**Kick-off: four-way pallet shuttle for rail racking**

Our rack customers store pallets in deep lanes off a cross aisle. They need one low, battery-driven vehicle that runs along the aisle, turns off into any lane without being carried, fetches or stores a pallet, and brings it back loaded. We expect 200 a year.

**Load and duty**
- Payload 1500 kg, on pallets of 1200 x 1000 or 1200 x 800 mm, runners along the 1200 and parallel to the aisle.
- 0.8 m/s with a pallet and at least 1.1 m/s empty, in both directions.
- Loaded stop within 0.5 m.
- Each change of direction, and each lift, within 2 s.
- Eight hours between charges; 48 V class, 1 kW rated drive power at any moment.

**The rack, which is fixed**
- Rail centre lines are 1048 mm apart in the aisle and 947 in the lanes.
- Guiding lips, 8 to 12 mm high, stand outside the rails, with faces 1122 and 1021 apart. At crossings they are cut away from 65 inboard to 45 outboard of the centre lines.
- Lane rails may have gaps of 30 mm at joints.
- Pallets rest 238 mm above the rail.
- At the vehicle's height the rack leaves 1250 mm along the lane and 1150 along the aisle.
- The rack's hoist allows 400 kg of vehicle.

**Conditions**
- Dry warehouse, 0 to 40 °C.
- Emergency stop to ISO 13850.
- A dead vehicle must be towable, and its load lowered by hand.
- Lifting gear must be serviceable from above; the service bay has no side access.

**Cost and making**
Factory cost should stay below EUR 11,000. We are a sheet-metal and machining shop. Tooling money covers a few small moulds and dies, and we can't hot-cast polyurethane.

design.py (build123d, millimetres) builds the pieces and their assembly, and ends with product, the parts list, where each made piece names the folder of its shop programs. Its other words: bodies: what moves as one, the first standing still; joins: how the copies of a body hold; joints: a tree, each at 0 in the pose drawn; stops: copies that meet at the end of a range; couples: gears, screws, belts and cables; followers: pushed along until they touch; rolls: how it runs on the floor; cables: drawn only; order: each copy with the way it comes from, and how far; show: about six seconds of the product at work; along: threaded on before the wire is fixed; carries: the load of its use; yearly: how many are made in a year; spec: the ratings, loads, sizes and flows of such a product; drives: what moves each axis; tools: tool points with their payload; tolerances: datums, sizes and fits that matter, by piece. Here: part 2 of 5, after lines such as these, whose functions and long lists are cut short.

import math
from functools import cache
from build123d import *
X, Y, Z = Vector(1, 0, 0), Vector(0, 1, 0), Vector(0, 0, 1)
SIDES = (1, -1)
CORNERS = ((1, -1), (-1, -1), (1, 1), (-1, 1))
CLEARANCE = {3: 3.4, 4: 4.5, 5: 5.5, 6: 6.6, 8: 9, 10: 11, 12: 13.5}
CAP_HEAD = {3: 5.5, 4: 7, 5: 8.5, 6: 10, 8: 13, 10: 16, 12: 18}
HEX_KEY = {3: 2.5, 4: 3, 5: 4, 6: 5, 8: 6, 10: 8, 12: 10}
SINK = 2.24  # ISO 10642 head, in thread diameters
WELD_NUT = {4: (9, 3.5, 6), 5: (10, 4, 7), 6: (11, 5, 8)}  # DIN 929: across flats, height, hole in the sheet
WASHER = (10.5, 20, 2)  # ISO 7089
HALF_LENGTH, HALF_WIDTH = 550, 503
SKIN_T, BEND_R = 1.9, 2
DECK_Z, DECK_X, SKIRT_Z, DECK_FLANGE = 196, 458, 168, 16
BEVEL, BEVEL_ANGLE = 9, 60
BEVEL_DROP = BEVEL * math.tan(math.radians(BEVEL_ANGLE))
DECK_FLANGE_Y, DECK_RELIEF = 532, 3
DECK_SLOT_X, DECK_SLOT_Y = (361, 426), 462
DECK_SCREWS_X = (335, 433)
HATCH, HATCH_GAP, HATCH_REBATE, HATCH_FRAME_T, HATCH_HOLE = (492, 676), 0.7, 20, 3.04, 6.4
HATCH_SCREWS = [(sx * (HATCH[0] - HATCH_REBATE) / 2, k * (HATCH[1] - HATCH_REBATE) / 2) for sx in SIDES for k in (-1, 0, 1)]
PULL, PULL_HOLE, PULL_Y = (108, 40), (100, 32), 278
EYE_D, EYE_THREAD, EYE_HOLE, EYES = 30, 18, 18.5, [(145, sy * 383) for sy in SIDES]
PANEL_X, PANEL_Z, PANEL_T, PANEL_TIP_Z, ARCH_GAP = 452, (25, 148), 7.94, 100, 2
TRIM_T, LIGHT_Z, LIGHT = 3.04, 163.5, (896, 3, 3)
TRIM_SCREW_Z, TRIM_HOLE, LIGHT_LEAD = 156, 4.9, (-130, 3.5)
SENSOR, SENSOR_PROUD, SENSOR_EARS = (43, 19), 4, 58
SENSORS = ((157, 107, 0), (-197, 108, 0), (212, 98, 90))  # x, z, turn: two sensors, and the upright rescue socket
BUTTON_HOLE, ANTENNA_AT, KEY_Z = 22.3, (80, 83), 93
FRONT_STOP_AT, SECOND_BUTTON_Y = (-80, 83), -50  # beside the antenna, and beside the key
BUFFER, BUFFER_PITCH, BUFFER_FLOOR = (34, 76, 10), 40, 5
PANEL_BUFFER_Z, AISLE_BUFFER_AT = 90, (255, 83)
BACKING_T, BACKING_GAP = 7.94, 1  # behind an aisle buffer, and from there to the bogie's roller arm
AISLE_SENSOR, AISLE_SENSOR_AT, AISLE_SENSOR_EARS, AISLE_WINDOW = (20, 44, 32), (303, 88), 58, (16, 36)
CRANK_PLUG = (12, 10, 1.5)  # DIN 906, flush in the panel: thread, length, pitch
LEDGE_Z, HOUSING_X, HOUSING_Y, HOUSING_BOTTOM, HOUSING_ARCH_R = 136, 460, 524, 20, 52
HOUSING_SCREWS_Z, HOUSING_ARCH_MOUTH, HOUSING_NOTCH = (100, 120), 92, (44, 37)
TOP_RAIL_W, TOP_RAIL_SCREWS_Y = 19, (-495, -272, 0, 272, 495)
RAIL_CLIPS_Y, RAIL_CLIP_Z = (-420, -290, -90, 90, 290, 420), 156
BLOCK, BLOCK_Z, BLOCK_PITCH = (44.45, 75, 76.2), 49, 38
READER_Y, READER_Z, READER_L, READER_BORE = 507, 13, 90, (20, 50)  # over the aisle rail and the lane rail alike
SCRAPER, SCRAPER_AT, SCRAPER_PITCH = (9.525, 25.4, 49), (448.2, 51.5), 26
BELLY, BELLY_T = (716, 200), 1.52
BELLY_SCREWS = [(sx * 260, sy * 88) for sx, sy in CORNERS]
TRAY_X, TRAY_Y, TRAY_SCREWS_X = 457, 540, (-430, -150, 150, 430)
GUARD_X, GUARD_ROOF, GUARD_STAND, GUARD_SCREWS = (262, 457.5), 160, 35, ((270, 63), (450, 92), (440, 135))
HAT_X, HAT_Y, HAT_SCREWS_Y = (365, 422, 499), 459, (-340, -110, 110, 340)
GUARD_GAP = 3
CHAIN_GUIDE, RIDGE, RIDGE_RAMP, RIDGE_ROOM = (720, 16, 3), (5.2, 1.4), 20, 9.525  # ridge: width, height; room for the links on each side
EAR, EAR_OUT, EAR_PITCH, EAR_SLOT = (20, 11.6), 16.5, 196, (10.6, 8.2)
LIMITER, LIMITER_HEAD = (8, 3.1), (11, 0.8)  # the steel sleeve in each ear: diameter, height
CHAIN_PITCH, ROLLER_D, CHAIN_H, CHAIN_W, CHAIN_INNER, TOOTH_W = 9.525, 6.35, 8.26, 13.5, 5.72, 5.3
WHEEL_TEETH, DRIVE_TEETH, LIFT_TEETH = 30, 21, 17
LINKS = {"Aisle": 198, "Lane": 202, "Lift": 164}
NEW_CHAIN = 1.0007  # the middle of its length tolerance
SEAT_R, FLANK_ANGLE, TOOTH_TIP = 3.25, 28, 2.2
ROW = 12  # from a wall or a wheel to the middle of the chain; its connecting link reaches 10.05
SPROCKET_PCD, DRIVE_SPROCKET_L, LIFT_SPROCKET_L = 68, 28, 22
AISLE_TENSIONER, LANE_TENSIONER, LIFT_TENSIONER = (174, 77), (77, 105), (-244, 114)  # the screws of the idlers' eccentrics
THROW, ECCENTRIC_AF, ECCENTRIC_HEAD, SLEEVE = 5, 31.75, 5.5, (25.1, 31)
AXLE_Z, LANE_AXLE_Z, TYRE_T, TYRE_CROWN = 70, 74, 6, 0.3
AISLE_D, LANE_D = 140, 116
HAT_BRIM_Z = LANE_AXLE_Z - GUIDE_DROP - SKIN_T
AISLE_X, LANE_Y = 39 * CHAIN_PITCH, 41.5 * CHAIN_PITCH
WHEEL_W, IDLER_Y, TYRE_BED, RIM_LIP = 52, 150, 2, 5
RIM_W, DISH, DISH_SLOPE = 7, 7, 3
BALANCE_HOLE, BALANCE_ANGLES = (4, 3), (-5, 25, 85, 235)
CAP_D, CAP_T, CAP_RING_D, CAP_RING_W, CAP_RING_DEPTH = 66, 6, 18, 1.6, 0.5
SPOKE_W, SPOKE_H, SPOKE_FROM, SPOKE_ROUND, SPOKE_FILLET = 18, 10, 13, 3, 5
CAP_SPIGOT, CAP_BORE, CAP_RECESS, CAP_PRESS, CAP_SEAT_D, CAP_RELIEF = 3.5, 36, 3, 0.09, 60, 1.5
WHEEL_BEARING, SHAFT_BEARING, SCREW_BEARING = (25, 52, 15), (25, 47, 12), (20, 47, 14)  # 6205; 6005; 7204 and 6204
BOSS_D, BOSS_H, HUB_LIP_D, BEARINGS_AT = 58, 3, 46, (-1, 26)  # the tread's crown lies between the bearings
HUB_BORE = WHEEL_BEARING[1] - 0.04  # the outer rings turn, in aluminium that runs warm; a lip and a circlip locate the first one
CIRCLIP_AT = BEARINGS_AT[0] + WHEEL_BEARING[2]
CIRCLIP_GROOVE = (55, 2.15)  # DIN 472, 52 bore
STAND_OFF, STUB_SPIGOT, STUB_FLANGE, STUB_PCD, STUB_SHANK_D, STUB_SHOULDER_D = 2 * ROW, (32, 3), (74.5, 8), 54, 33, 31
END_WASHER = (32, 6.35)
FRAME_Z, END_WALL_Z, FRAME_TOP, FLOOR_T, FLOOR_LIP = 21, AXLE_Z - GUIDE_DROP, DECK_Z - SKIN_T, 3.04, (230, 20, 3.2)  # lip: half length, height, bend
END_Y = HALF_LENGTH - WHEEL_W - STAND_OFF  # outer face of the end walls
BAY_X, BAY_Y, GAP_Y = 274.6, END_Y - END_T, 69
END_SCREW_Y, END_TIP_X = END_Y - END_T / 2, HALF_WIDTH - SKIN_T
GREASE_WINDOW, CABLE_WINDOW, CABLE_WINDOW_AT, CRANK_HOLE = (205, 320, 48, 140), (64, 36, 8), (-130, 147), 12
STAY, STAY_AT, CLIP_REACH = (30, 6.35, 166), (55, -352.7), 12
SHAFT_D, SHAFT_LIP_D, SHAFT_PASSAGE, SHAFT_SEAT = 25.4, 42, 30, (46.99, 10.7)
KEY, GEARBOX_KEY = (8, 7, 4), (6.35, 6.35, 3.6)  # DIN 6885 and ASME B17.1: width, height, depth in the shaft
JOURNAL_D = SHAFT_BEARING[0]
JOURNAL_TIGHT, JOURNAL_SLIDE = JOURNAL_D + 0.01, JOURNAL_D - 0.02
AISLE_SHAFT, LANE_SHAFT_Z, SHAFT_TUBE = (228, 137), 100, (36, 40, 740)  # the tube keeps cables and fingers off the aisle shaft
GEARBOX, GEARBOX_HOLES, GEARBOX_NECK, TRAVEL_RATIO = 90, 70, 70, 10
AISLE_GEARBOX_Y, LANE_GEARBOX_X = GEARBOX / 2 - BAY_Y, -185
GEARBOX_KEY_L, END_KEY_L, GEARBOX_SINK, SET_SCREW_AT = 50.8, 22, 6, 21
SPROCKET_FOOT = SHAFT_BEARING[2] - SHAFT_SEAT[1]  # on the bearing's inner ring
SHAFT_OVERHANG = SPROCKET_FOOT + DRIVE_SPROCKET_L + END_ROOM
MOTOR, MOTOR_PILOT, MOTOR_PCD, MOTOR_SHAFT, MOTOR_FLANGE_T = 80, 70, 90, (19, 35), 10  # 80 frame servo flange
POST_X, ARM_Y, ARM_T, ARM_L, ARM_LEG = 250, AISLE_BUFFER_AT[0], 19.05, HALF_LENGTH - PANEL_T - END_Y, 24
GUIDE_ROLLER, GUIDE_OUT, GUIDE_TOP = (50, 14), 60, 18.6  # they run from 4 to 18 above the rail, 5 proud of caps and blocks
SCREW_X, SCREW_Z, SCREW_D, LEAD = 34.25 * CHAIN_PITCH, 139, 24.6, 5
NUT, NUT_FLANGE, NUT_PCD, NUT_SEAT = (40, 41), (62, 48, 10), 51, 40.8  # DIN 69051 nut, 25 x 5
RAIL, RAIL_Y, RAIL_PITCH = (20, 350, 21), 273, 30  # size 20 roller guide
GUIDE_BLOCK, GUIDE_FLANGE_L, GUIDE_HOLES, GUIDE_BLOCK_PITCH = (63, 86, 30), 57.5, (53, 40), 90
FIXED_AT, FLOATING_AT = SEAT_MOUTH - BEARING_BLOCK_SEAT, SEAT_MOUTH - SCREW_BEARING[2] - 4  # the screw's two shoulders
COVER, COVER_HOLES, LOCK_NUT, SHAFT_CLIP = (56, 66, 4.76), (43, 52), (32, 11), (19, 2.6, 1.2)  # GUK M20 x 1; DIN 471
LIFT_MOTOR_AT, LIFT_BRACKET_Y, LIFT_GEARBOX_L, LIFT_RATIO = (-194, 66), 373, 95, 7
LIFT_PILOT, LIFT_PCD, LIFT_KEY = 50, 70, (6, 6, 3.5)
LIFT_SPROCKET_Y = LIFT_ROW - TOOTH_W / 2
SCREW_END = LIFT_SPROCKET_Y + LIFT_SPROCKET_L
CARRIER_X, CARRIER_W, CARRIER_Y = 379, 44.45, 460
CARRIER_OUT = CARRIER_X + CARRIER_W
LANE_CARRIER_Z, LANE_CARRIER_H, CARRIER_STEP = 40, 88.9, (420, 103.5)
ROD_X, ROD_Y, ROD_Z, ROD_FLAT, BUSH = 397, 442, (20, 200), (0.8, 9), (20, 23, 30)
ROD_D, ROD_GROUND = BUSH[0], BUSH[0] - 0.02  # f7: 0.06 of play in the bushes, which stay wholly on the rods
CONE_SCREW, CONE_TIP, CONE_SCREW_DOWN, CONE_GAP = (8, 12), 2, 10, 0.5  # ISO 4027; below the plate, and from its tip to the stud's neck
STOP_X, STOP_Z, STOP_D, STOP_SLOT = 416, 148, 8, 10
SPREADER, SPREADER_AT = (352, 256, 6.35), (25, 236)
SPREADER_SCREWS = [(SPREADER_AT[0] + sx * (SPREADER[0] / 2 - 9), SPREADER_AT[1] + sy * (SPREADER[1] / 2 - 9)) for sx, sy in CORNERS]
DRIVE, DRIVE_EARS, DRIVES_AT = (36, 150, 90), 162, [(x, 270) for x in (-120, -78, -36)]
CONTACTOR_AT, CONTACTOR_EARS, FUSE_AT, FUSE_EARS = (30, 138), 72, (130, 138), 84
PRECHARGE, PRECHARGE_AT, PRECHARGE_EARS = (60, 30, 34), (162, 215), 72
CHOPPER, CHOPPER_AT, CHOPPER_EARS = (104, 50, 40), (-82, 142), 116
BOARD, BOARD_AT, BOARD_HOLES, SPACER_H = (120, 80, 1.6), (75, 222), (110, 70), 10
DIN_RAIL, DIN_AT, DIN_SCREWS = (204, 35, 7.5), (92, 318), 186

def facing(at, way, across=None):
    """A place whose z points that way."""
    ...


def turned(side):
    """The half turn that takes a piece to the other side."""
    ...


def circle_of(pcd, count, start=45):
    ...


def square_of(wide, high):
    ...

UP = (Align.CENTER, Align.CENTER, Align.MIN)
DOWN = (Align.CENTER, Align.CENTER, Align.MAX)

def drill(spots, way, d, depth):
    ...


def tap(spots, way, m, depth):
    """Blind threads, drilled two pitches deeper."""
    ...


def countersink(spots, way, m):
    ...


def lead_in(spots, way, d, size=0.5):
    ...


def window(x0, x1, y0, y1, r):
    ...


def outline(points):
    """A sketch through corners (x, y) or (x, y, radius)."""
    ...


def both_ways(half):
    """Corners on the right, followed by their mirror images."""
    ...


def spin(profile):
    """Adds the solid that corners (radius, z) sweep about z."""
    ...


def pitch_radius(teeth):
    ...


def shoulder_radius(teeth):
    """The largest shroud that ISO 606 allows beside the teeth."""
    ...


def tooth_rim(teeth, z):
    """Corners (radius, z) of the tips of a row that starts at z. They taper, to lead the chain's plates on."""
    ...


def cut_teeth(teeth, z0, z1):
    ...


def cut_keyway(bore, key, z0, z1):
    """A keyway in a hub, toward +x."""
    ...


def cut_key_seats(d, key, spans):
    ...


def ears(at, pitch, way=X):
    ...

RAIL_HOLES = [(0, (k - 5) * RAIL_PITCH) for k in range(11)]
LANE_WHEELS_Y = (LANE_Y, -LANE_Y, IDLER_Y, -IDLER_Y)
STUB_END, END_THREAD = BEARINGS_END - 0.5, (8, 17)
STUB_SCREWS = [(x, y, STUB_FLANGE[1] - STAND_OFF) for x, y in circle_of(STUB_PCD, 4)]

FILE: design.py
def stub_profile():
    back, seat, spigot = -STAND_OFF, WHEEL_BEARING[0] / 2 - 0.005, STUB_SPIGOT[0] / 2 - 0.02
    root, end, flange = back + STUB_FLANGE[1], back - STUB_SPIGOT[1] + 0.5, STUB_FLANGE[0] / 2
    shank, shoulder, neck = STUB_SHANK_D / 2, STUB_SHOULDER_D / 2, -BOSS_H - 2
    return [(spigot - 0.5, end), (spigot, end + 0.5), (spigot, back), (flange, back), (flange, root), (shank + 1, root), (shank, root + 2),
            (shank, neck), (shoulder, BEARINGS_AT[0]), (seat, BEARINGS_AT[0]), (seat, STUB_END - 1), (seat - 1, STUB_END)]


@cache
def make_stub_axle():
    """Its flange needs 32 kN to stay shut at WHEEL_RATING, and its four screws give 70."""
    profile = stub_profile()
    with BuildPart() as stub:
        spin([(0, profile[0][1]), *profile, (0, STUB_END)])
        tap([(0, 0, STUB_END)], -Z, *END_THREAD)
        drill(STUB_SCREWS, -Z, CLEARANCE[8], STUB_FLANGE[1])
        countersink(STUB_SCREWS, -Z, 8)
    return stub.part


@cache
def make_end_washer():
    with BuildPart() as washer:
        Cylinder(END_WASHER[0] / 2, END_WASHER[1], align=UP)
        drill([(0, 0, 0)], Z, CLEARANCE[8], END_WASHER[1])
        countersink([(0, 0, END_WASHER[1])], -Z, 8)
    return washer.part


def hub_bore(d):
    """The inside of a hub, from the rim to the lip behind the bearings."""
    rim, bore, floor = d / 2 - TYRE_T - RIM_W, HUB_BORE / 2, WHEEL_W - DISH
    lip = BEARINGS_AT[0]
    return [(rim, WHEEL_W), (rim - DISH_SLOPE, floor), (bore + 0.5, floor), (bore, floor - 0.5), (bore, lip), (HUB_LIP_D / 2, lip), (HUB_LIP_D / 2, -BOSS_H)]


def hub_rim(d):
    """The tyre's bed, between two lips."""
    r, ramp = d / 2 - TYRE_T, 2 * TYRE_BED
    return [(r, 0), (r, RIM_LIP), (r - TYRE_BED, RIM_LIP + ramp), (r - TYRE_BED, WHEEL_W - RIM_LIP - ramp), (r, WHEEL_W - RIM_LIP), (r, WHEEL_W)]


def wheel_hub(d, balance=()):
    boss, ring = BOSS_D / 2 - 0.02, Vector(d / 2 - TYRE_T - RIM_W / 2, 0, WHEEL_W)
    with BuildPart() as hub:
        spin([*hub_bore(d), (boss - 0.5, -BOSS_H), (boss, 0.5 - BOSS_H), (boss, 0), *hub_rim(d)])
        drill([(0, 0, CIRCLIP_AT)], Z, *CIRCLIP_GROOVE)
        tap(circle_of(SPROCKET_PCD, 4), Z, 6, 12)
        for angle in balance:
            drill([ring.rotate(Axis.Z, angle)], -Z, *BALANCE_HOLE)
    return hub.part


def tyre(d):
    """Polyurethane of 95 Shore A, keyed into the blasted and primed hub. The crown is its draft."""
    r, edge = d / 2, d / 2 - TYRE_CROWN
    with BuildPart() as tread:
        spin([(edge, 0, 1.5), (r, WHEEL_W / 2), (edge, WHEEL_W, 1.5), *hub_rim(d)[::-1]])
    return tread.part


def spokes(d):
    tip = d / 2 - TYRE_T - RIM_W - DISH_SLOPE - 1
    with BuildSketch() as three:
        with PolarLocations(0, 3):
            add(outline([(SPOKE_FROM, -SPOKE_W / 2, 8), (tip, -SPOKE_W / 2, 4), (tip, SPOKE_W / 2, 4), (SPOKE_FROM, SPOKE_W / 2, 8)]))
    return three.sketch


def cap_outline(d):
    with BuildSketch() as star:
        Circle(CAP_D / 2)
        add(spokes(d))
        fillet([v for v in star.vertices() if abs(math.hypot(v.X, v.Y) - CAP_D / 2) < 0.01], SPOKE_FILLET)
    return star.sketch


def cap_spigot():
    r = (HUB_BORE + CAP_PRESS) / 2
    return [(r - 0.5, -CAP_SPIGOT), (r, 0.5 - CAP_SPIGOT), (r, 0)]


def cap_back(rim):
    return [(CAP_SEAT_D / 2, 0), (CAP_SEAT_D / 2 + CAP_RELIEF, CAP_RELIEF), (rim, CAP_RELIEF)]


def wheel_cap(d):
    """Pressed into the hub against a forked anvil behind it, and levered out under its spokes. z = 0 lies on the floor of the dish."""
    with BuildPart() as cap:
        extrude(cap_outline(d), amount=CAP_T)
        extrude(Plane.XY.offset(CAP_T) * spokes(d), amount=SPOKE_H - CAP_T)
        fillet(cap.edges().group_by(Axis.Z)[-1], SPOKE_ROUND)
        revolve(Plane.XZ * outline([*cap_back(d / 2), (d / 2, 0)]), Axis.Z, mode=Mode.SUBTRACT)
        spin([(0, -CAP_SPIGOT), *cap_spigot(), (0, 0)])
        drill([(0, 0, -CAP_SPIGOT)], Z, CAP_BORE, CAP_SPIGOT + CAP_RECESS)
        with BuildSketch(Plane.XY.offset(CAP_T)):
            Circle((CAP_RING_D + CAP_RING_W) / 2)
            Circle((CAP_RING_D - CAP_RING_W) / 2, mode=Mode.SUBTRACT)
        extrude(amount=-CAP_RING_DEPTH, mode=Mode.SUBTRACT)
    return cap.part


@cache
def make_aisle_hub():
    return wheel_hub(AISLE_D, BALANCE_ANGLES)


@cache
def make_lane_hub():
    return wheel_hub(LANE_D)


@cache
def make_aisle_tyre():
    return tyre(AISLE_D)


@cache
def make_lane_tyre():
    return tyre(LANE_D)


@cache
def make_aisle_cap():
    return wheel_cap(AISLE_D)


@cache
def make_lane_cap():
    return wheel_cap(LANE_D)


SPROCKET_BORE, SPROCKET_BACK = 52, ROW + TOOTH_W / 2


@cache
def make_wheel_sprocket():
    """Piloted on the hub's boss."""
    hub, back = shoulder_radius(WHEEL_TEETH), -SPROCKET_BACK
    with BuildPart() as sprocket:
        spin([(BOSS_D / 2, 0), (hub, 0), (hub, back + TOOTH_W), *tooth_rim(WHEEL_TEETH, back)[::-1], (SPROCKET_BORE / 2, back),
              (SPROCKET_BORE / 2, -BOSS_H - 0.5), (BOSS_D / 2, -BOSS_H - 0.5)])
        cut_teeth(WHEEL_TEETH, back, 0)
        screws = [(x, y, back) for x, y in circle_of(SPROCKET_PCD, 4)]
        drill(screws, Z, CLEARANCE[6], SPROCKET_BACK)
        countersink(screws, Z, 6)
    return sprocket.part


DRIVE_TEETH_AT = ROW - TOOTH_W / 2 - SPROCKET_FOOT


def drive_sprocket_profile():
    hub, nose, z = shoulder_radius(DRIVE_TEETH), SLEEVE[1] / 2, DRIVE_TEETH_AT
    return [(nose, 0), (nose, 1), (hub, 1), (hub, z), *tooth_rim(DRIVE_TEETH, z), (hub, z + TOOTH_W), (hub, DRIVE_SPROCKET_L)]


@cache
def make_drive_sprocket():
    """Keyed to a cross shaft, pushed against the bearing's inner ring at z = 0, and locked by two set screws."""
    with BuildPart() as sprocket:
        spin([(JOURNAL_D / 2, 0), *drive_sprocket_profile(), (JOURNAL_D / 2, DRIVE_SPROCKET_L)])
        cut_teeth(DRIVE_TEETH, 0, DRIVE_SPROCKET_L)
        cut_keyway(JOURNAL_D, KEY, 0, DRIVE_SPROCKET_L)
        for way in (X, Y):
            drill([SET_SCREW_AT * Z], way, 6, pitch_radius(DRIVE_TEETH))
    return sprocket.part


IDLER_AT = ROW - SHAFT_BEARING[2] / 2
ECCENTRIC_SEAT = IDLER_AT + SHAFT_BEARING[2]
ECCENTRIC_TOP = ECCENTRIC_SEAT + ECCENTRIC_HEAD


def eccentric_profile():
    r, collar = JOURNAL_D / 2 - 0.02, SLEEVE[1] / 2
    return [(r - 0.5, 0.5), (r, 1), (r, ECCENTRIC_SEAT), (collar, ECCENTRIC_SEAT), (collar, ECCENTRIC_SEAT + 0.5)]


@cache
def make_eccentric():
    """An idler's axle, turned by its hexagon to tension the chain. It stops short of the wall at z = 0,
    so its screw clamps bearing and spacer: they slip at 3.7 kN, and the chain pulls 2.3 at most."""
    with BuildPart() as pin:
        spin([(0, 0.5), *eccentric_profile(), (0, ECCENTRIC_SEAT + 0.5)])
        extrude(Plane.XY.offset(ECCENTRIC_TOP) * hexagon(ECCENTRIC_AF), amount=0.5 - ECCENTRIC_HEAD)
        drill([(-THROW, 0, ECCENTRIC_TOP)], -Z, WASHER[0], ECCENTRIC_TOP)
    return pin.part


def key_seats(half, gearbox):
    """Diameter, key and spans: on the middle of a shaft, and on its journals."""
    straight = (GEARBOX_KEY_L - GEARBOX_KEY[0]) / 2
    return [(SHAFT_D, GEARBOX_KEY, [(gearbox - straight, gearbox + straight)]), (JOURNAL_D, KEY, [(s * (half - END_KEY_L - 0.5), s * half) for s in SIDES])]


def shaft_steps(half):
    """Diameter and half length: the ground bar, h6, for the gearbox, k6 for the bearings, g6 for the sprockets."""
    face = half - SHAFT_OVERHANG
    return [(SHAFT_D, face - SHAFT_SEAT[1] - 2), (JOURNAL_TIGHT, face + SPROCKET_FOOT - 0.3), (JOURNAL_SLIDE, half)]


def cross_shaft(half, gearbox):
    """The journals are thinner than the gearbox's bore, and pass through it untouched."""
    with BuildPart() as shaft:
        for d, reach in shaft_steps(half):
            Cylinder(d / 2, 2 * reach)
        for seat in key_seats(half, gearbox):
            cut_key_seats(*seat)
        for s in SIDES:
            tap([(0, 0, s * half)], -s * Z, *END_THREAD)
    return shaft.part


AISLE_SHAFT_HALF, LANE_SHAFT_HALF = END_Y + SHAFT_OVERHANG, CARRIER_OUT + SHAFT_OVERHANG


@cache
def make_aisle_shaft():
    return cross_shaft(AISLE_SHAFT_HALF, AISLE_GEARBOX_Y)


@cache
def make_lane_shaft():
    return cross_shaft(LANE_SHAFT_HALF, LANE_GEARBOX_X)


# Covers

def folded(face, t=SKIN_T, bend=BEND_R):
    """The section of a sheet, which lies to the right of the corners of one face."""
    points = [Vector(*p) for p in face]
    normals = [(b - a).normalized().cross(Z) for a, b in zip(points, points[1:])]
    shifts = [normals[0], *[(m + n) / (1 + m.dot(n)) for m, n in zip(normals, normals[1:])], normals[-1]]
    other = [tuple(p + t * s)[:2] for p, s in zip(points, shifts)]
    clockwise = [m.cross(n).Z < 0 for m, n in zip(normals, normals[1:])]
    rounded = lambda corners, first: [corners[0], *[(*p, bend + t * (cw == first)) for p, cw in zip(corners[1:], clockwise)], corners[-1]]
    return outline(rounded(face, True) + rounded(other, False)[::-1])


def deck_openings():
    """Hatch, slots for the lift carriers, pallet sensors and screws."""
    with BuildSketch() as openings:
        RectangleRounded(*HATCH, 4)
        with Locations(*[(sx * sum(DECK_SLOT_X) / 2, 0) for sx in SIDES]):
            RectangleRounded(DECK_SLOT_X[1] - DECK_SLOT_X[0], 2 * DECK_SLOT_Y, 2)
        with Locations(*EYES):
            Circle(EYE_D / 2)
        with Locations(*[(sx * x, sy * END_SCREW_Y) for sx, sy in CORNERS for x in DECK_SCREWS_X]):
            Circle(CLEARANCE[5] / 2)
    return openings.sketch


@cache
def make_deck():
    """z = 0 is its top."""
    bend = BEND_R + SKIN_T
    edge = [(HALF_LENGTH - BEVEL, 0), (HALF_LENGTH, -BEVEL_DROP), (HALF_LENGTH, SKIRT_Z - DECK_Z)]
    with BuildPart() as deck:
        extrude(Plane.YZ * folded([(-y, z) for y, z in reversed(edge)] + edge), amount=DECK_X, both=True)
        with Locations(*[(sx * DECK_X, 0, 0) for sx in SIDES]):
            Box(2 * (bend + SKIN_T), 2 * (DECK_FLANGE_Y + DECK_RELIEF), 2 * bend, mode=Mode.SUBTRACT)
        flange = Plane.XZ * folded([(DECK_X - 2 * bend, 0), (DECK_X, 0), (DECK_X, -DECK_FLANGE)])
        for side in SIDES:
            extrude(turned(side) * flange, amount=DECK_FLANGE_Y, both=True)
        extrude(deck_openings(), amount=-SKIN_T, mode=Mode.SUBTRACT)
    return deck.part


@cache
def make_hatch_frame():
    """Spot welded under the deck: the hatch's rebate, with a lug for each pallet sensor."""
    with BuildPart() as frame:
        with BuildSketch():
            RectangleRounded(HATCH[0] + 2 * HATCH_REBATE, HATCH[1] + 2 * HATCH_REBATE, 10)
            with Locations(*[(x, y - math.copysign(EYE_D / 2, y)) for x, y in EYES]):
                RectangleRounded(EYE_D + 20, EYE_D + 50, 10)
            RectangleRounded(HATCH[0] - 2 * HATCH_REBATE, HATCH[1] - 2 * HATCH_REBATE, 10, mode=Mode.SUBTRACT)
        extrude(amount=-HATCH_FRAME_T)
        drill(EYES, -Z, EYE_HOLE, HATCH_FRAME_T)
        drill(HATCH_SCREWS, -Z, WELD_NUT[4][2], HATCH_FRAME_T)
    return frame.part


@cache
def make_hatch():
    with BuildPart() as hatch:
        with BuildSketch():
            RectangleRounded(HATCH[0] - 2 * HATCH_GAP, HATCH[1] - 2 * HATCH_GAP, 4)
            with Locations(*[(0, sy * PULL_Y) for sy in SIDES]):
                RectangleRounded(*PULL_HOLE, 2, mode=Mode.SUBTRACT)
        extrude(amount=-SKIN_T)
        drill(HATCH_SCREWS, -Z, HATCH_HOLE, SKIN_T)
        countersink(HATCH_SCREWS, -Z, 4)
    return hatch.part


SENSOR_PLACES = [Pos(x, 0, z) * Rot(90, 0, 0) * Rot(0, 0, turn) for x, z, turn in SENSORS]


def side_panel(crank, buttons=(ANTENNA_AT,)):
    """The outer face is y = 0. crank: the side on which it lies before the left ball screw."""
    low, high, arch = *PANEL_Z, AISLE_D / 2 + ARCH_GAP
    with BuildPart() as panel:
        with BuildSketch(Plane.XZ):
            add(outline(both_ways([(AISLE_X - arch, low, 2), (AISLE_X - arch, AXLE_Z), (AISLE_X, AXLE_Z), (AISLE_X, PANEL_TIP_Z), (PANEL_X, PANEL_TIP_Z, 2), (PANEL_X, high, 2)])))
            with Locations(*[(sx * AISLE_X, AXLE_Z) for sx in SIDES]):
                Circle(arch, mode=Mode.SUBTRACT)
            with Locations(*[Pos(x, z) * Rot(0, 0, turn) for x, z, turn in SENSORS]):
                RectangleRounded(SENSOR[0] + 0.6, SENSOR[1] + 0.6, 2, mode=Mode.SUBTRACT)
            with Locations(*buttons):
                Circle(BUTTON_HOLE / 2, mode=Mode.SUBTRACT)
        extrude(amount=-PANEL_T)
        drill([(sx * POST_X, 0, PANEL_BUFFER_Z + k * BUFFER_PITCH / 2) for sx in SIDES for k in (-1, 0, 1)], Y, CLEARANCE[6], PANEL_T)
        countersink([(sx * POST_X, 0, PANEL_BUFFER_Z) for sx in SIDES], Y, 6)
        tap([(at * Pos(s * SENSOR_EARS / 2, 0, -PANEL_T)).position for at in SENSOR_PLACES for s in SIDES], -Y, 3, 5.3)
        drill([(crank * SCREW_X, 0, SCREW_Z)], Y, CRANK_PLUG[0], PANEL_T)  # M12 x 1.5, for the hand key
    return panel.part


@cache
def make_side_panel():
    return side_panel(-1, (ANTENNA_AT, FRONT_STOP_AT))


@cache
def make_rear_panel():
    return side_panel(1)


@cache
def make_trim_strip():
    with BuildPart() as trim:
        with Locations((0, 0, PANEL_Z[1])):
            Box(2 * PANEL_X, TRIM_T, SKIRT_Z - PANEL_Z[1] - 0.3, align=(Align.CENTER, Align.MAX, Align.MIN))
        screws = [(sx * POST_X, -TRIM_T, TRIM_SCREW_Z) for sx in SIDES]
        drill([(LIGHT_LEAD[0], -TRIM_T, LIGHT_Z)], Y, LIGHT_LEAD[1], TRIM_T)
        drill(screws, Y, TRIM_HOLE, TRIM_T)
        countersink(screws, Y, 4)
    return trim.part


HOUSING_STEP = BLOCK_Z + BLOCK[2] / 2 + 0.9
AISLE_BUFFER_HOLES = [(sy * AISLE_BUFFER_AT[0], AISLE_BUFFER_AT[1] + s * BUFFER_PITCH / 2) for sy, s in CORNERS]
AISLE_SENSOR_HOLES = [(0, sy * AISLE_SENSOR_AT[0], AISLE_SENSOR_AT[1] + s * AISLE_SENSOR_EARS / 2) for sy, s in CORNERS]

def housing_face():
    """The flat face of an end housing, in (y, z), up to its three bends."""
    end, top = HOUSING_Y - BEND_R - SKIN_T, LEDGE_Z - BEND_R - SKIN_T
    with BuildSketch() as face:
        add(outline(both_ways([(END_Y - 0.5, HOUSING_BOTTOM), (END_Y - 0.5, HOUSING_STEP), (end, HOUSING_STEP), (end, top)])))
        with Locations(*[(sy * LANE_Y, LANE_AXLE_Z) for sy in SIDES]):
            Circle(HOUSING_ARCH_R, mode=Mode.SUBTRACT)
            Rectangle(HOUSING_ARCH_MOUTH, LANE_AXLE_Z, align=(Align.CENTER, Align.MAX), mode=Mode.SUBTRACT)
        with Locations(*[(sy * ARM_Y, 0) for sy in SIDES]):
            RectangleRounded(HOUSING_NOTCH[0], 2 * HOUSING_NOTCH[1], 3, mode=Mode.SUBTRACT)
        with Locations(*AISLE_BUFFER_HOLES):
            Circle(CLEARANCE[6] / 2, mode=Mode.SUBTRACT)
        with Locations(*[(sy * AISLE_SENSOR_AT[0], AISLE_SENSOR_AT[1]) for sy in SIDES]):
            RectangleRounded(AISLE_WINDOW[0] + 0.6, AISLE_WINDOW[1] + 0.6, 2, mode=Mode.SUBTRACT)
        with Locations(*[(sy * END_SCREW_Y, z) for sy in SIDES for z in HOUSING_SCREWS_Z]):
            Circle(CLEARANCE[5] / 2, mode=Mode.SUBTRACT)
        with Locations((0, KEY_Z), (SECOND_BUTTON_Y, KEY_Z)):
            Circle(BUTTON_HOLE / 2, mode=Mode.SUBTRACT)
    return face.sketch


TOP_RAIL_SCREW_X = HOUSING_X + TOP_RAIL_W / 2


@cache
def make_end_housing():
    """Ledge, face and two ends, folded from one sheet. The outer face is x = 0."""
    bend, depth = BEND_R + SKIN_T, HOUSING_X - HALF_WIDTH
    end, top = HOUSING_Y - bend, LEDGE_Z - bend
    with BuildPart() as housing:
        extrude(Plane.YZ * housing_face(), amount=-SKIN_T)
        extrude(Plane.XZ * folded([(depth, LEDGE_Z), (0, LEDGE_Z), (0, top - 2)]), amount=end - 1, both=True)
        with Locations((-bend, 0, LEDGE_Z)):
            Box(-depth - bend, 2 * HOUSING_Y, SKIN_T, align=(Align.MAX, Align.CENTER, Align.MAX))
        ends = folded([(depth, HOUSING_Y), (0, HOUSING_Y), (0, end - 2)]), folded([(0, 2 - end), (0, -HOUSING_Y), (depth, -HOUSING_Y)])
        for section in ends:
            extrude(Plane.XY.offset(HOUSING_STEP) * section, amount=top - 1 - HOUSING_STEP)
        drill([(TOP_RAIL_SCREW_X - HALF_WIDTH, y, LEDGE_Z) for y in TOP_RAIL_SCREWS_Y], -Z, CLEARANCE[5], SKIN_T)
        drill(AISLE_SENSOR_HOLES, -X, HATCH_HOLE, SKIN_T)
        countersink(AISLE_SENSOR_HOLES, -X, 4)
    return housing.part


@cache
def make_buffer_backing():
    """Takes an aisle buffer's screws behind the housing. Under a blow it comes to bear on the roller arm."""
    with BuildPart() as backing:
        with BuildSketch():
            RectangleRounded(*BUFFER[:2], 4)
        extrude(amount=-BACKING_T)
        drill([(0, s * BUFFER_PITCH / 2, 0) for s in SIDES], -Z, 6, BACKING_T)
    return backing.part


def top_rail_section():
    w, h = TOP_RAIL_W / 2, DECK_Z - LEDGE_Z
    return [(-w, 0), (w, 0), (w, h - BEVEL_DROP), (w - BEVEL, h), (-w, h)]


@cache
def make_top_rail():
    """An extruded bar that carries the deck's bevel round the corner."""
    h = DECK_Z - LEDGE_Z
    with BuildPart() as rail:
        extrude(Plane.XZ * outline(top_rail_section()), amount=HALF_LENGTH, both=True)
        side = outline(both_ways([(HALF_LENGTH, 0), (HALF_LENGTH, h - BEVEL_DROP), (HALF_LENGTH - BEVEL, h)]))
        extrude(Plane.YZ * side, amount=TOP_RAIL_W, both=True, mode=Mode.INTERSECT)
        tap([(0, y, 0) for y in TOP_RAIL_SCREWS_Y], Z, 5, 12)
        tap([(-TOP_RAIL_W / 2, y, RAIL_CLIP_Z - LEDGE_Z) for y in RAIL_CLIPS_Y], X, 5, 8)
    return rail.part


BLOCK_CHAMFER = 1


@cache
def make_corner_block():
    """Guards a corner; the rack's sprung end stops meet the buffers, two on each face. The rear blocks hold the rail readers."""
    foot = [(0, READER_Y - END_Y, -BLOCK[2] / 2)]
    with BuildPart() as block:
        Box(*BLOCK, align=(Align.CENTER, Align.MIN, Align.CENTER))
        chamfer(block.faces().sort_by(Axis.Y)[-1].edges(), BLOCK_CHAMFER)
        tap([(0, 0, s * BLOCK_PITCH / 2) for s in SIDES], Y, 8, 19.5)
        drill(foot, Z, EYE_THREAD, BLOCK[2])  # M18 x 1
        drill(foot, Z, *READER_BORE)
    return block.part


@cache
def make_scraper():
    """Stands beside an aisle tyre, and sheds what the tread picks up. Its foot is y = 0."""
    with BuildPart() as bar:
        Box(*SCRAPER, align=(Align.CENTER, Align.MAX, Align.CENTER))
        tap([(0, 0, s * SCRAPER_PITCH / 2) for s in SIDES], -Y, 5, 10)
    return bar.part


@cache
def make_belly_cover():
    with BuildPart() as cover:
        with BuildSketch():
            RectangleRounded(*BELLY, 8)
        extrude(amount=-BELLY_T)
        drill(BELLY_SCREWS, -Z, CLEARANCE[5], BELLY_T)
    return cover.part


def wheel_chord(d, below):
    """The width of the notch that a wheel needs in a guard so far below its axle."""
    return round(2 * math.sqrt((d / 2) ** 2 - below**2) + 2 * GUARD_GAP)


ROLLER_NOTCH = GUIDE_ROLLER[0] + 2 * GUARD_GAP
EARS = [((k - 1.5) * EAR_PITCH, EAR_OUT) for k in range(4)]
AISLE_GUIDE = Pos(0, END_Y + ROW, END_WALL_Z)
LANE_GUIDE = Pos(CARRIER_OUT + ROW, 0, HAT_BRIM_Z + SKIN_T) * Rot(0, 0, -90)


def guide_screws(guide):
    """Under the sheet that a chain guide lies on."""
    return [(guide * Pos(x, y, -SKIN_T)).position for x, y in EARS]


def chain_guide_face():
    """A strip with four ears. One locates it, and three are slotted for its heat growth."""
    with BuildSketch() as face:
        RectangleRounded(*CHAIN_GUIDE[:2], 3)
        with Locations(*[(x, 0) for x, _ in EARS]):
            RectangleRounded(EAR[0], EAR_OUT + EAR[1] / 2, 4, align=(Align.CENTER, Align.MIN))
        with Locations(EARS[1]):
            Circle(EAR_SLOT[1] / 2, mode=Mode.SUBTRACT)
        with Locations(EARS[0], *EARS[2:]):
            SlotOverall(*EAR_SLOT, mode=Mode.SUBTRACT)
    return face.sketch


@cache
def make_chain_guide():
    """Carries the lower run of a travel chain from wheel to wheel. The rollers run on its ridge, between the link plates."""
    (length, _, high), floor = CHAIN_GUIDE, CHAIN_GUIDE[2] - RIDGE[1]
    with BuildPart() as guide:
        extrude(chain_guide_face(), amount=high)
        with Locations(*[(0, s * (RIDGE[0] + RIDGE_ROOM) / 2, floor) for s in SIDES]):
            Box(length, RIDGE_ROOM, high, align=UP, mode=Mode.SUBTRACT)
        for s in SIDES:
            ramp = outline([(s * (length / 2 - RIDGE_RAMP), high), (s * length / 2, floor), (s * length / 2, high)])
            extrude(Plane.XZ * ramp, amount=RIDGE[0], both=True, mode=Mode.SUBTRACT)
    return guide.part


@cache
def make_chain_tray():
    """Closes an aisle chain's bay from below. Its screws lie flush, for the forks."""
    wheel = wheel_chord(AISLE_D, AXLE_Z - END_WALL_Z)
    with BuildPart() as tray:
        with BuildSketch():
            add(outline(both_ways([(TRAY_X, BAY_Y, 3), (TRAY_X, TRAY_Y, 3)])))
            for sx in SIDES:
                window(sx * AISLE_X - wheel / 2, sx * AISLE_X + wheel / 2, END_Y + STAND_OFF - GUARD_GAP, HALF_LENGTH, 3)
                with Locations((sx * POST_X, END_Y + GUIDE_OUT)):
                    Circle(ROLLER_NOTCH / 2, mode=Mode.SUBTRACT)
        extrude(amount=-SKIN_T)
        screws = [(x, END_SCREW_Y, -SKIN_T) for x in TRAY_SCREWS_X] + [at - END_WALL_Z * Z for at in guide_screws(AISLE_GUIDE)]
        drill(screws, Z, HATCH_HOLE, SKIN_T)
        countersink(screws, Z, 4)
    return tray.part


GUARD_ROOF_L = ARM_L - GUARD_STAND - 1
SCRAPER_SCREWS = [(SCRAPER_AT[0], SCRAPER_AT[1] + s * SCRAPER_PITCH / 2) for s in SIDES]


def wheel_guard_face(hand, top):
    """In (x, z), with x from the wheel's axis and z from the rail."""
    inner, outer, roller = (hand * (x - AISLE_X) for x in (*GUARD_X, POST_X + ROLLER_NOTCH / 2))
    low, over_roller = END_WALL_Z + 0.5, GUIDE_TOP + 3
    with BuildSketch() as face:
        add(outline([(inner, over_roller), (roller, over_roller, 2), (roller, low), (outer, low), (outer, top), (inner, top)]))
        with Locations((0, AXLE_Z)):
            Circle(AISLE_D / 2 + ARCH_GAP, mode=Mode.SUBTRACT)
        with Locations(*[(hand * (x - AISLE_X), z) for x, z in (*GUARD_SCREWS, *SCRAPER_SCREWS)]):
            Circle(CLEARANCE[5] / 2, mode=Mode.SUBTRACT)
        with Locations((hand * (SCREW_X - AISLE_X), SCREW_Z)):
            Circle(CRANK_HOLE / 2, mode=Mode.SUBTRACT)
    return face.sketch


def wheel_guard(hand):
    """Keeps fingers in the wheel arch from the chains behind it. Its back is y = 0."""
    top, inner = GUARD_ROOF - BEND_R - SKIN_T, hand * (GUARD_X[0] - AISLE_X)
    with BuildPart() as guard:
        extrude(Plane.XZ * wheel_guard_face(hand, top), amount=SKIN_T)
        roof = Plane.YZ.offset(inner) * folded([(-GUARD_ROOF_L, GUARD_ROOF), (0, GUARD_ROOF), (0, top - 2)])
        extrude(roof, amount=GUARD_X[1] - GUARD_X[0], dir=hand * X)
    return guard.part


@cache
def make_right_wheel_guard():
    return wheel_guard(1)


@cache
def make_left_wheel_guard():
    return wheel_guard(-1)


HAT_SCREWS = [(CARRIER_X + CARRIER_W / 2, y) for y in HAT_SCREWS_Y]


def hat_top_holes():
    with BuildSketch() as holes:
        with Locations(*HAT_SCREWS):
            Circle(CLEARANCE[5] / 2)
        with Locations(*[(ROD_X, sy * ROD_Y) for sy in SIDES]):
            Circle(ROD_D / 2 + 2)
    return holes.sketch


def hat_brim_notches():
    with BuildSketch() as notches:
        with Locations(*[(CARRIER_OUT + STAND_OFF - GUARD_GAP, y) for y in LANE_WHEELS_Y]):
            RectangleRounded(2 * WHEEL_W, wheel_chord(LANE_D, LANE_AXLE_Z - HAT_BRIM_Z - SKIN_T), 3, align=(Align.MIN, Align.CENTER))
        with Locations(*[(CARRIER_OUT + GUIDE_OUT + ROLLER_NOTCH / 2, sy * ARM_Y) for sy in SIDES]):
            SlotCenterToCenter(ROLLER_NOTCH, ROLLER_NOTCH)
    return notches.sketch


@cache
def make_chain_guard():
    """A Z section under a lane carrier. Its brim carries the lane chain's guide, and passes through the cut-outs in the rails' lips."""
    (edge, step, brim), level = HAT_X, HAT_BRIM_Z + SKIN_T
    with BuildPart() as guard:
        section = folded([(edge, LANE_CARRIER_Z), (step, LANE_CARRIER_Z), (step, level), (brim, level)])
        extrude(Plane.XZ * section, amount=HAT_Y, both=True)
        extrude(hat_top_holes() + hat_brim_notches(), amount=LANE_CARRIER_Z, dir=Z, mode=Mode.SUBTRACT)
        drill(guide_screws(LANE_GUIDE), Z, HATCH_HOLE, SKIN_T)
        countersink(guide_screws(LANE_GUIDE), Z, 4)
    return guard.part


DRIVE_SCREWS = [at for drive in DRIVES_AT for at in ears(drive, DRIVE_EARS, Y)]
GEAR_SCREWS = [*ears(CONTACTOR_AT, CONTACTOR_EARS), *ears(FUSE_AT, FUSE_EARS), *ears(PRECHARGE_AT, PRECHARGE_EARS, Y), *ears(CHOPPER_AT, CHOPPER_EARS)]
DIN_RAIL_SCREWS = ears(DIN_AT, DIN_SCREWS)
BOARD_SCREWS = [(BOARD_AT[0] + x, BOARD_AT[1] + y) for x, y in square_of(*BOARD_HOLES)]


@cache
def make_heat_spreader():
    """Carries the servo drives and the controls, and leads their heat into the floor."""
    with BuildPart() as plate:
        with BuildSketch():
            with Locations(SPREADER_AT):
                RectangleRounded(*SPREADER[:2], 6)
        extrude(amount=SPREADER[2])
        for d, spots in ((CLEARANCE[5], SPREADER_SCREWS), (4, DRIVE_SCREWS + GEAR_SCREWS + DIN_RAIL_SCREWS), (3, BOARD_SCREWS)):
            drill(spots, Z, d, SPREADER[2])
    return plate.part


@cache
def make_controller_board():
    with BuildPart() as board:
        Box(*BOARD, align=UP)
        drill(square_of(*BOARD_HOLES), Z, 3.2, BOARD[2])
    return board.part


# Standard parts and bought units, to their catalogue sizes

def hexagon(across_flats):
    with BuildSketch() as sketch:
        RegularPolygon(across_flats / 2, 6, major_radius=False)
    return sketch.sketch


def screw(m, length, head, top, key):
    """head: its corners (radius, z), from the shank to the top."""
    tip = min(0.1 * m, 0.6)
    with BuildPart() as part:
        spin([(0, -length), (m / 2 - tip, -length), (m / 2, tip - length), *head, (0, top)])
        extrude(Plane.XY.offset(top) * hexagon(key), amount=-0.35 * m, mode=Mode.SUBTRACT)
    return part.part


@cache
def make_cap_screw(m, length):
    r = CAP_HEAD[m] / 2
    return screw(m, length, [(m / 2, 0), (r, 0), (r, 0.9 * m), (0.9 * r, m)], m, HEX_KEY[m])


@cache
def make_countersunk_screw(m, length):
    return screw(m, length, [(m / 2, (1 - SINK) * m / 2), (SINK * m / 2, 0)], 0, 0.8 * HEX_KEY[m])


@cache
def make_button_screw(m, length):
    r, h = {5: 4.75, 6: 5.25}[m], 0.55 * m
    return screw(m, length, [(m / 2, 0), (r, 0), (r, 0.15 * h), (0.9 * r, 0.4 * h), (0.45 * r, h)], h, m - 2)


@cache
def make_set_screw(m, length):
    return screw(m, length, [(m / 2, 0)], 0, m / 2)


@cache
def make_limiter():
    (d, high), (head, thick) = LIMITER, LIMITER_HEAD
    with BuildPart() as sleeve:
        spin([(0, 0), (d / 2, 0), (d / 2, high), (head / 2, high), (head / 2, high + thick), (0, high + thick)])
        drill([(0, 0, 0)], Z, CLEARANCE[4], high + thick)
        lead_in([(0, 0, 0)], Z, CLEARANCE[4])
    return sleeve.part


@cache
def make_cone_screw():
    m, length = CONE_SCREW
    with BuildPart() as part:
        spin([(0, -length), (CONE_TIP / 2, -length), (m / 2, (m - CONE_TIP) / 2 - length), (m / 2, 0), (0, 0)])
        extrude(hexagon(m / 2), amount=-m / 2, mode=Mode.SUBTRACT)
    return part.part


STOP_SHOULDER = 16


@cache
def make_stop_screw():
    """ISO 7379. z = 0 is the foot of its shoulder."""
    r, top = STOP_D / 2, STOP_SHOULDER + 5.5
    return screw(6, 11, [(3, 0), (r, 0), (r, STOP_SHOULDER), (6.5, STOP_SHOULDER), (6.5, top)], top, 4)


@cache
def make_ring(inside, outside, height):
    with BuildPart() as ring:
        Cylinder(outside / 2, height, align=UP)
        drill([(0, 0, 0)], Z, inside, height)
    return ring.part


RACE_D = {WHEEL_BEARING: 33.6, SHAFT_BEARING: 32, SCREW_BEARING: 28.6}


def make_inner_ring(size):
    return make_ring(size[0], RACE_D[size], size[2])


def make_outer_ring(size):
    return make_ring(RACE_D[size] + 0.1, size[1], size[2])


@cache
def make_dowel(size):
    r, length = size[0] / 2, size[1]
    with BuildPart() as pin:
        spin([(0, 0), (r - 0.4, 0), (r, 1.5), (r, length - 1.5), (r - 0.4, length), (0, length)])
    return pin.part


@cache
def make_shaft_clip():
    groove, wide, thick = SHAFT_CLIP
    with BuildPart() as clip:
        with BuildSketch():
            with Locations((-wide / 4, 0)):
                Circle(groove / 2 + 0.75 * wide)
            Circle(groove / 2, mode=Mode.SUBTRACT)
            Rectangle(groove, 4, align=(Align.MIN, Align.CENTER), mode=Mode.SUBTRACT)
        extrude(amount=thick)
    return clip.part


@cache
def make_lock_nut():
    r, (d, high) = SCREW_BEARING[0] / 2, LOCK_NUT
    with BuildPart() as nut:
        spin([(r, 0), (r + 3, 0), (d / 2, 1.5), (d / 2, high - 4), (r + 3, high), (r, high)])
        with PolarLocations(d / 2, 4):
            Box(4, 4, high, align=UP, mode=Mode.SUBTRACT)
    return nut.part


@cache
def make_circlip():
    with BuildPart() as clip:
        with BuildSketch():
            Circle(CIRCLIP_GROOVE[0] / 2)
            with Locations((1, 0)):
                Circle(23.8, mode=Mode.SUBTRACT)
            with Locations((26, 0)):
                Rectangle(10, 12, mode=Mode.SUBTRACT)
        extrude(amount=2)
    return clip.part


@cache
def make_thin_nut(m, across_flats, height):
    with BuildPart() as nut:
        extrude(hexagon(across_flats), amount=height)
        drill([(0, 0, 0)], Z, m, height)
    return nut.part


WELD_NUT_PILOT = 0.7


@cache
def make_weld_nut(m):
    across_flats, height, hole = WELD_NUT[m]
    with BuildPart() as nut:
        extrude(hexagon(across_flats), amount=height)
        Cylinder(hole / 2 - 0.1, WELD_NUT_PILOT, align=DOWN)
        drill([(0, 0, height)], -Z, m, height + WELD_NUT_PILOT)
    return nut.part


@cache
def make_spacer(m, across_flats, height, stud, depth):
    with BuildPart() as spacer:
        extrude(hexagon(across_flats), amount=height)
        Cylinder(m / 2, stud, align=DOWN)
        drill([(0, 0, height)], -Z, m, depth)
    return spacer.part


RUBBER_T, CLIP_T = 1.5, 1.5


@cache
def make_edging(opening, wall, lip):
    """Rubber on the edge of an opening (width, height, corner radius) in a wall about z = 0."""
    wide, high, r = opening
    with BuildPart() as edging:
        for grow, half, mode in ((lip, wall / 2 + RUBBER_T, Mode.ADD), (lip + 1, wall / 2, Mode.SUBTRACT), (0, wall / 2, Mode.ADD), (-RUBBER_T, wall, Mode.SUBTRACT)):
            with BuildSketch():
                Circle(r + grow) if wide == high == 2 * r else RectangleRounded(wide + 2 * grow, high + 2 * grow, r + grow)
            extrude(amount=half, both=True, mode=mode)
    return edging.part


def clip_rise(d):
    return d / 2 + 0.2 + CLIP_T


@cache
def make_cable_clip(d):
    """Its screw stands at the origin, and its cable runs along x."""
    with BuildPart() as clip:
        with BuildSketch(Plane.YZ):
            add(outline([(-6, 0), (CLIP_REACH - 1, 0), (CLIP_REACH - 1, CLIP_T), (-6, CLIP_T)]))
            with Locations((CLIP_REACH, clip_rise(d))):
                Circle(clip_rise(d))
                Circle(clip_rise(d) - CLIP_T, mode=Mode.SUBTRACT)
        extrude(amount=6, both=True)
        drill([(0, 0, 0)], Z, CLEARANCE[5], CLIP_T)
    return clip.part


@cache
def make_key(key, length, round_ends):
    """Along z. x = 0 is the floor of its seat."""
    with BuildPart() as part:
        with BuildSketch(Plane.YZ):
            if round_ends:
                SlotOverall(length, key[0], rotation=90)
            else:
                Rectangle(key[0], length)
        extrude(amount=key[1])
    return part.part


@cache
def make_roller_stud(m, length, core, width):
    with BuildPart() as stud:
        spin([(0, -length), (m / 2, -length), (m / 2, 0), (core / 2, 0), (core / 2, width + 1.2), (0, width + 1.2)])
        extrude(Plane.XY.offset(width + 1.2) * hexagon(m / 2), amount=-5, mode=Mode.SUBTRACT)
    return stud.part


@cache
def make_roller_ring(size, core):
    r, bore = size[0] / 2, core / 2 + 0.03
    with BuildPart() as ring:
        spin([(bore, 0.6), (r, 0.6, 0.6), (r, size[1] + 0.6, 0.6), (bore, size[1] + 0.6)])
    return ring.part


def rail_section(play):
    w, h = RAIL[0] / 2 + play, RAIL[2] + play
    return outline(both_ways([(w, 0), (w, 8), (w - 3, 11), (w - 3, 14), (w, 17), (w, h)]))


@cache
def make_profile_rail():
    with BuildPart() as rail:
        extrude(Plane.XZ * rail_section(0), amount=RAIL[1] / 2, both=True)
        drill(RAIL_HOLES, Z, 6, 10)
    return rail.part


@cache
def make_guide_block():
    w, length, h = GUIDE_BLOCK
    with BuildPart() as block:
        extrude(Plane.XZ * outline(both_ways([(22, 5), (22, h - 1)])), amount=length / 2, both=True)
        extrude(Plane.XZ * outline(both_ways([(w / 2, h - 9.5), (w / 2, h)])), amount=GUIDE_FLANGE_L / 2, both=True)
        extrude(Plane.XZ * rail_section(0.02), amount=length, both=True, mode=Mode.SUBTRACT)
        drill([(x, y, h) for x, y in square_of(*GUIDE_HOLES)], -Z, 6, 9.5)
    return block.part


LOCK_NUT_AT = FIXED_AT + 2 * SCREW_BEARING[2]
LOCK_THREAD_AT, SCREW_TIP = LOCK_NUT_AT - 2, LOCK_NUT_AT + LOCK_NUT[1] + 2


@cache
def make_ball_screw():
    """Along z: the fixed end with its thread, a right-hand half, a left-hand half, and the floating, keyed end.
    A hexagon key in either end of the left screw works the cams by hand, against the lift motor's closed brake."""
    r, journal, end = SCREW_D / 2, SCREW_BEARING[0] / 2 + 0.005, SCREW_BEARING[0] / 2 - 0.01
    clip, groove = FLOATING_AT + SCREW_BEARING[2], SHAFT_CLIP[0] / 2
    with BuildPart() as part:
        spin([(0, -SCREW_TIP), (journal - 0.005, -SCREW_TIP), (journal - 0.005, -LOCK_THREAD_AT), (journal, -LOCK_THREAD_AT), (journal, -FIXED_AT),
              (r, -FIXED_AT), (r, FLOATING_AT), (journal, FLOATING_AT), (journal, clip), (groove, clip), (groove, clip + SHAFT_CLIP[2] + 0.1),
              (end, clip + SHAFT_CLIP[2] + 0.1), (end, SCREW_END), (0, SCREW_END)])
        cut_key_seats(SCREW_BEARING[0], LIFT_KEY, [(LIFT_SPROCKET_Y, SCREW_END)])
        for z, depth in ((-SCREW_TIP, 10), (SCREW_END, -10)):
            extrude(Plane.XY.offset(z) * hexagon(8), amount=depth, mode=Mode.SUBTRACT)
    return part.part


@cache
def make_ball_nut():
    """z = 0 is the face of its flange that bears on the nut block. Its grease nipple stands toward +y,
    with an elbow that is turned to the inner wall's window and drawn straight"""
    with BuildPart() as nut:
        with BuildSketch():
            Circle(NUT_FLANGE[0] / 2)
            Rectangle(NUT_FLANGE[0] + 2, NUT_FLANGE[1], mode=Mode.INTERSECT)
        extrude(amount=NUT_FLANGE[2])
        Cylinder(NUT[0] / 2 - 0.02, NUT[1], align=DOWN)
        terminals([facing((0, NUT_FLANGE[1] / 2, NUT_FLANGE[2] / 2), Y)], 6.5, 11)
        drill([(0, 0, NUT_FLANGE[2])], -Z, SCREW_D + 0.06, NUT[1] + NUT_FLANGE[2])
        drill(circle_of(NUT_PCD, 4), Z, CLEARANCE[6], NUT_FLANGE[2])
    return nut.part


LIFT_HUB_D, LIFT_SET_SCREW_Z = 36, 15


@cache
def make_lift_sprocket():
    bore, hub, tip = SCREW_BEARING[0] + 0.02, shoulder_radius(LIFT_TEETH), pitch_radius(LIFT_TEETH) + TOOTH_TIP
    with BuildPart() as sprocket:
        spin([(bore / 2, 0), (tip, 0), (tip, TOOTH_W), (hub, TOOTH_W), (hub, 9), (LIFT_HUB_D / 2, 9), (LIFT_HUB_D / 2, LIFT_SPROCKET_L), (bore / 2, LIFT_SPROCKET_L)])
        cut_teeth(LIFT_TEETH, 0, TOOTH_W)
        cut_keyway(bore, LIFT_KEY, 0, LIFT_SPROCKET_L)
        drill([(0, 0, LIFT_SET_SCREW_Z)], X, 5, LIFT_HUB_D / 2)
    return sprocket.part


@cache
def make_idler_sprocket():
    """Sold on its ball bearing, which begins at z = 0."""
    bore, hub, tip, wide = RACE_D[SHAFT_BEARING] / 2 + 0.05, shoulder_radius(DRIVE_TEETH), pitch_radius(DRIVE_TEETH) + TOOTH_TIP, SHAFT_BEARING[2]
    z0, z1 = (wide - TOOTH_W) / 2, (wide + TOOTH_W) / 2
    with BuildPart() as sprocket:
        spin([(bore, 0), (hub, 0), (hub, z0), (tip, z0), (tip, z1), (hub, z1), (hub, wide), (bore, wide)])
        cut_teeth(DRIVE_TEETH, z0, z1)
    return sprocket.part


# A chain runs anticlockwise round circles (u, z, radius); one that presses on it from outside has a negative radius.

def strands(circles):
    """From each circle to the next: start, end, and the outward normal's angle."""
    runs = []
    for (*a, ra), (*b, rb) in zip(circles, circles[1:] + circles[:1]):
        span = Vector(*b) - Vector(*a)
        angle = math.atan2(span.Y, span.X) - math.acos((ra - rb) / span.length)
        normal = Vector(math.cos(angle), math.sin(angle))
        runs.append((Vector(*a) + ra * normal, Vector(*b) + rb * normal, angle))
    return runs


def wraps(circles):
    """The angle that the chain turns through on each circle."""
    angles = [angle for *_, angle in strands(circles)]
    return [(after - before) % math.copysign(math.tau, r) for (*_, r), before, after in zip(circles, angles[-1:] + angles, angles)]


def chain_length(circles):
    round_circles = sum(turn * CHAIN_PITCH / 2 / math.asin(CHAIN_PITCH / 2 / r) for (*_, r), turn in zip(circles, wraps(circles)))
    return round_circles + sum((end - start).length for start, end, _ in strands(circles))


def tensioned(name, route, screw, slack, turn):
    """Turns an eccentric on from its slackest angle until the chain is taut. route: the circles, for a place of the idler."""
    def circles(angle):
        centre = Vector(screw) + Vector(THROW, 0).rotate(Axis.Z, slack + turn * angle)
        return route(centre.X, centre.Y)
    return circles(next(angle for angle in range(180) if chain_length(circles(angle + 1)) > NEW_CHAIN * LINKS[name] * CHAIN_PITCH))


WHEEL_R, DRIVE_R, LIFT_R = map(pitch_radius, (WHEEL_TEETH, DRIVE_TEETH, LIFT_TEETH))


def aisle_route(x, z):
    return [(-AISLE_X, AXLE_Z, WHEEL_R), (AISLE_X, AXLE_Z, WHEEL_R), (*AISLE_SHAFT, DRIVE_R), (x, z, -DRIVE_R)]


def lane_route(y, z):
    return [(-LANE_Y, LANE_AXLE_Z, WHEEL_R), (LANE_Y, LANE_AXLE_Z, WHEEL_R), (y, z, DRIVE_R), (0, LANE_SHAFT_Z, -DRIVE_R), (-y, z, DRIVE_R)]


def lift_route(x, z):
    return [(*LIFT_MOTOR_AT, LIFT_R), (SCREW_X, SCREW_Z, LIFT_R), (-SCREW_X, SCREW_Z, LIFT_R), (x, z, -DRIVE_R)]


CHAINS = {
    "Aisle": tensioned("Aisle", aisle_route, AISLE_TENSIONER, 135, 1),
    "Lane": tensioned("Lane", lane_route, LANE_TENSIONER, -65, 1),
    "Lift": tensioned("Lift", lift_route, LIFT_TENSIONER, -125, -1),
}


def within_chain(circles, grow):
    circles = [(u, z, r + grow) for u, z, r in circles]
    runs = strands(circles)
    with BuildSketch() as loop:
        with BuildLine():
            for (u, z, r), turn, before, (start, end, angle) in zip(circles, wraps(circles), runs[-1:] + runs, runs):
                ThreePointArc(before[1], (u + r * math.cos(angle - turn / 2), z + r * math.sin(angle - turn / 2)), start)
                Line(start, end)
        make_face()
    return loop.sketch


@cache
def make_chain(name):
    """The side plates are drawn as bands, and the rollers on the straight runs only"""
    circles = CHAINS[name]
    with BuildPart() as chain:
        for side in SIDES:
            with BuildSketch(Plane.XY.offset(side * CHAIN_INNER / 2)):
                add(within_chain(circles, CHAIN_H / 2))
                add(within_chain(circles, -CHAIN_H / 2), mode=Mode.SUBTRACT)
            extrude(amount=(CHAIN_W - CHAIN_INNER) / 2, dir=side * Z)
        for start, end, _ in strands(circles):
            count = int((end - start).length / CHAIN_PITCH - 4.6)
            if count > 0:
                with Locations(*[(start + end) / 2 + (k - (count - 1) / 2) * CHAIN_PITCH * (end - start).normalized() for k in range(count)]):
                    Cylinder(ROLLER_D / 2, CHAIN_INNER)
    return chain.part


MOTOR_SOCKETS = (75, 18)  # power and encoder, from the motor's tail
SOCKET_REACH = MOTOR / 2 + 12
ROTOR_D, ROTOR_AT, ROTOR_L = 42, 18, 80


@cache
def make_motor(length):
    """Flange at z = 0, sockets toward +y; brake and encoder at the tail."""
    with BuildPart() as motor:
        with BuildSketch():
            RectangleRounded(MOTOR, MOTOR, 6)
        extrude(amount=-MOTOR_FLANGE_T)
        h, cut = MOTOR / 2, 16
        extrude(outline(both_ways([(h - cut, -h), (h - cut, cut - h, 5), (h, cut - h), (h, h - cut), (h - cut, h - cut, 5), (h - cut, h)])), amount=60 - length)
        spin([(0, 3), (MOTOR_PILOT / 2 - 0.02, 3), (MOTOR_PILOT / 2 - 0.02, 0), (h - 6, -1), (h - 6, 30 - length), (h - 8, 30 - length), (h - 8, -length, 4), (0, -length)])
        with Locations(*[facing((0, 0, z - length), Y) for z in MOTOR_SOCKETS]):
            Cylinder(10, SOCKET_REACH, align=UP)
        drill(circle_of(MOTOR_PCD, 4), -Z, CLEARANCE[6], MOTOR_FLANGE_T)
        drill([(0, 0, 3)], -Z, MOTOR_SHAFT[0] + 0.04, 3.1 + ROTOR_L)
        drill([(0, 0, 0.1 - ROTOR_AT)], -Z, ROTOR_D + 1, ROTOR_L - ROTOR_AT - 4.8)
    return motor.part


@cache
def make_rotor():
    with BuildPart() as rotor:
        r = MOTOR_SHAFT[0] / 2
        spin([(0, -ROTOR_L), (r, -ROTOR_L), (r, MOTOR_SHAFT[1] - 1), (r - 1, MOTOR_SHAFT[1]), (0, MOTOR_SHAFT[1])])
        with Locations((0, 0, -ROTOR_AT)):
            Cylinder(ROTOR_D / 2, ROTOR_L - ROTOR_AT - 5, align=DOWN)
    return rotor.part


INPUT_D, OUTPUT_D, ADAPTER_T = 32, 45, 15
CROWN_WHEEL, PLANET_CARRIER = (74, 12), (56, 18)


def motor_adapter(at, depth):
    """A gearbox's face for the motor; at looks toward the motor."""
    with BuildSketch(at) as flange:
        RectangleRounded(MOTOR, MOTOR, 6)
    extrude(flange.sketch, amount=-ADAPTER_T)
    way = -Plane(at).z_dir
    drill([at.position], way, MOTOR_PILOT, 4)
    drill([at.position], way, INPUT_D + 0.04, depth)
    drill([(at * Pos(x, y)).position for x, y in circle_of(MOTOR_PCD, 4)], way, 6, ADAPTER_T - 1)


TRAVEL_MOTOR_FACE = facing((GEARBOX / 2 + GEARBOX_NECK, 0, 0), X)
LIFT_MOTOR_FACE = facing((0, 0, -LIFT_GEARBOX_L), -Z)
TRAVEL_INPUT_L, LIFT_INPUT_L = GEARBOX / 2 + GEARBOX_NECK - OUTPUT_D / 2 - 0.05, 59

@cache
def make_travel_gearbox():
    """Hollow output along z, motor toward +x."""
    with BuildPart() as gearbox:
        Box(GEARBOX, GEARBOX, GEARBOX)
        chamfer(gearbox.edges(), 2)
        with Locations(facing((0, 0, 0), X)):
            Cylinder(MOTOR / 2 - 1, GEARBOX / 2 + GEARBOX_NECK - 1, align=UP)
        motor_adapter(TRAVEL_MOTOR_FACE, GEARBOX / 2 + GEARBOX_NECK)
        drill([(0, 0, -GEARBOX / 2)], Z, OUTPUT_D + 0.04, GEARBOX)
        drill([(0, 0, -INPUT_D / 2 + 0.02)], -Z, CROWN_WHEEL[0] + 1, CROWN_WHEEL[1] + 0.1)
        drill([(x, y, GEARBOX / 2) for x, y in square_of(GEARBOX_HOLES, GEARBOX_HOLES)], -Z, 8, 16)
    return gearbox.part


@cache
def make_gearbox_input(length):
    """A slit hub that clamps the motor shaft. z = 0 is the motor's face."""
    with BuildPart() as hub:
        r, bore = INPUT_D / 2, MOTOR_SHAFT[0] / 2
        spin([(0, -length), (r, -length), (r, -6), (bore, -6), (bore, -MOTOR_SHAFT[1] - 1), (0, -MOTOR_SHAFT[1] - 1)])
        Box(r, 1.5, 26, align=(Align.MIN, Align.CENTER, Align.MAX), mode=Mode.SUBTRACT)
    return hub.part
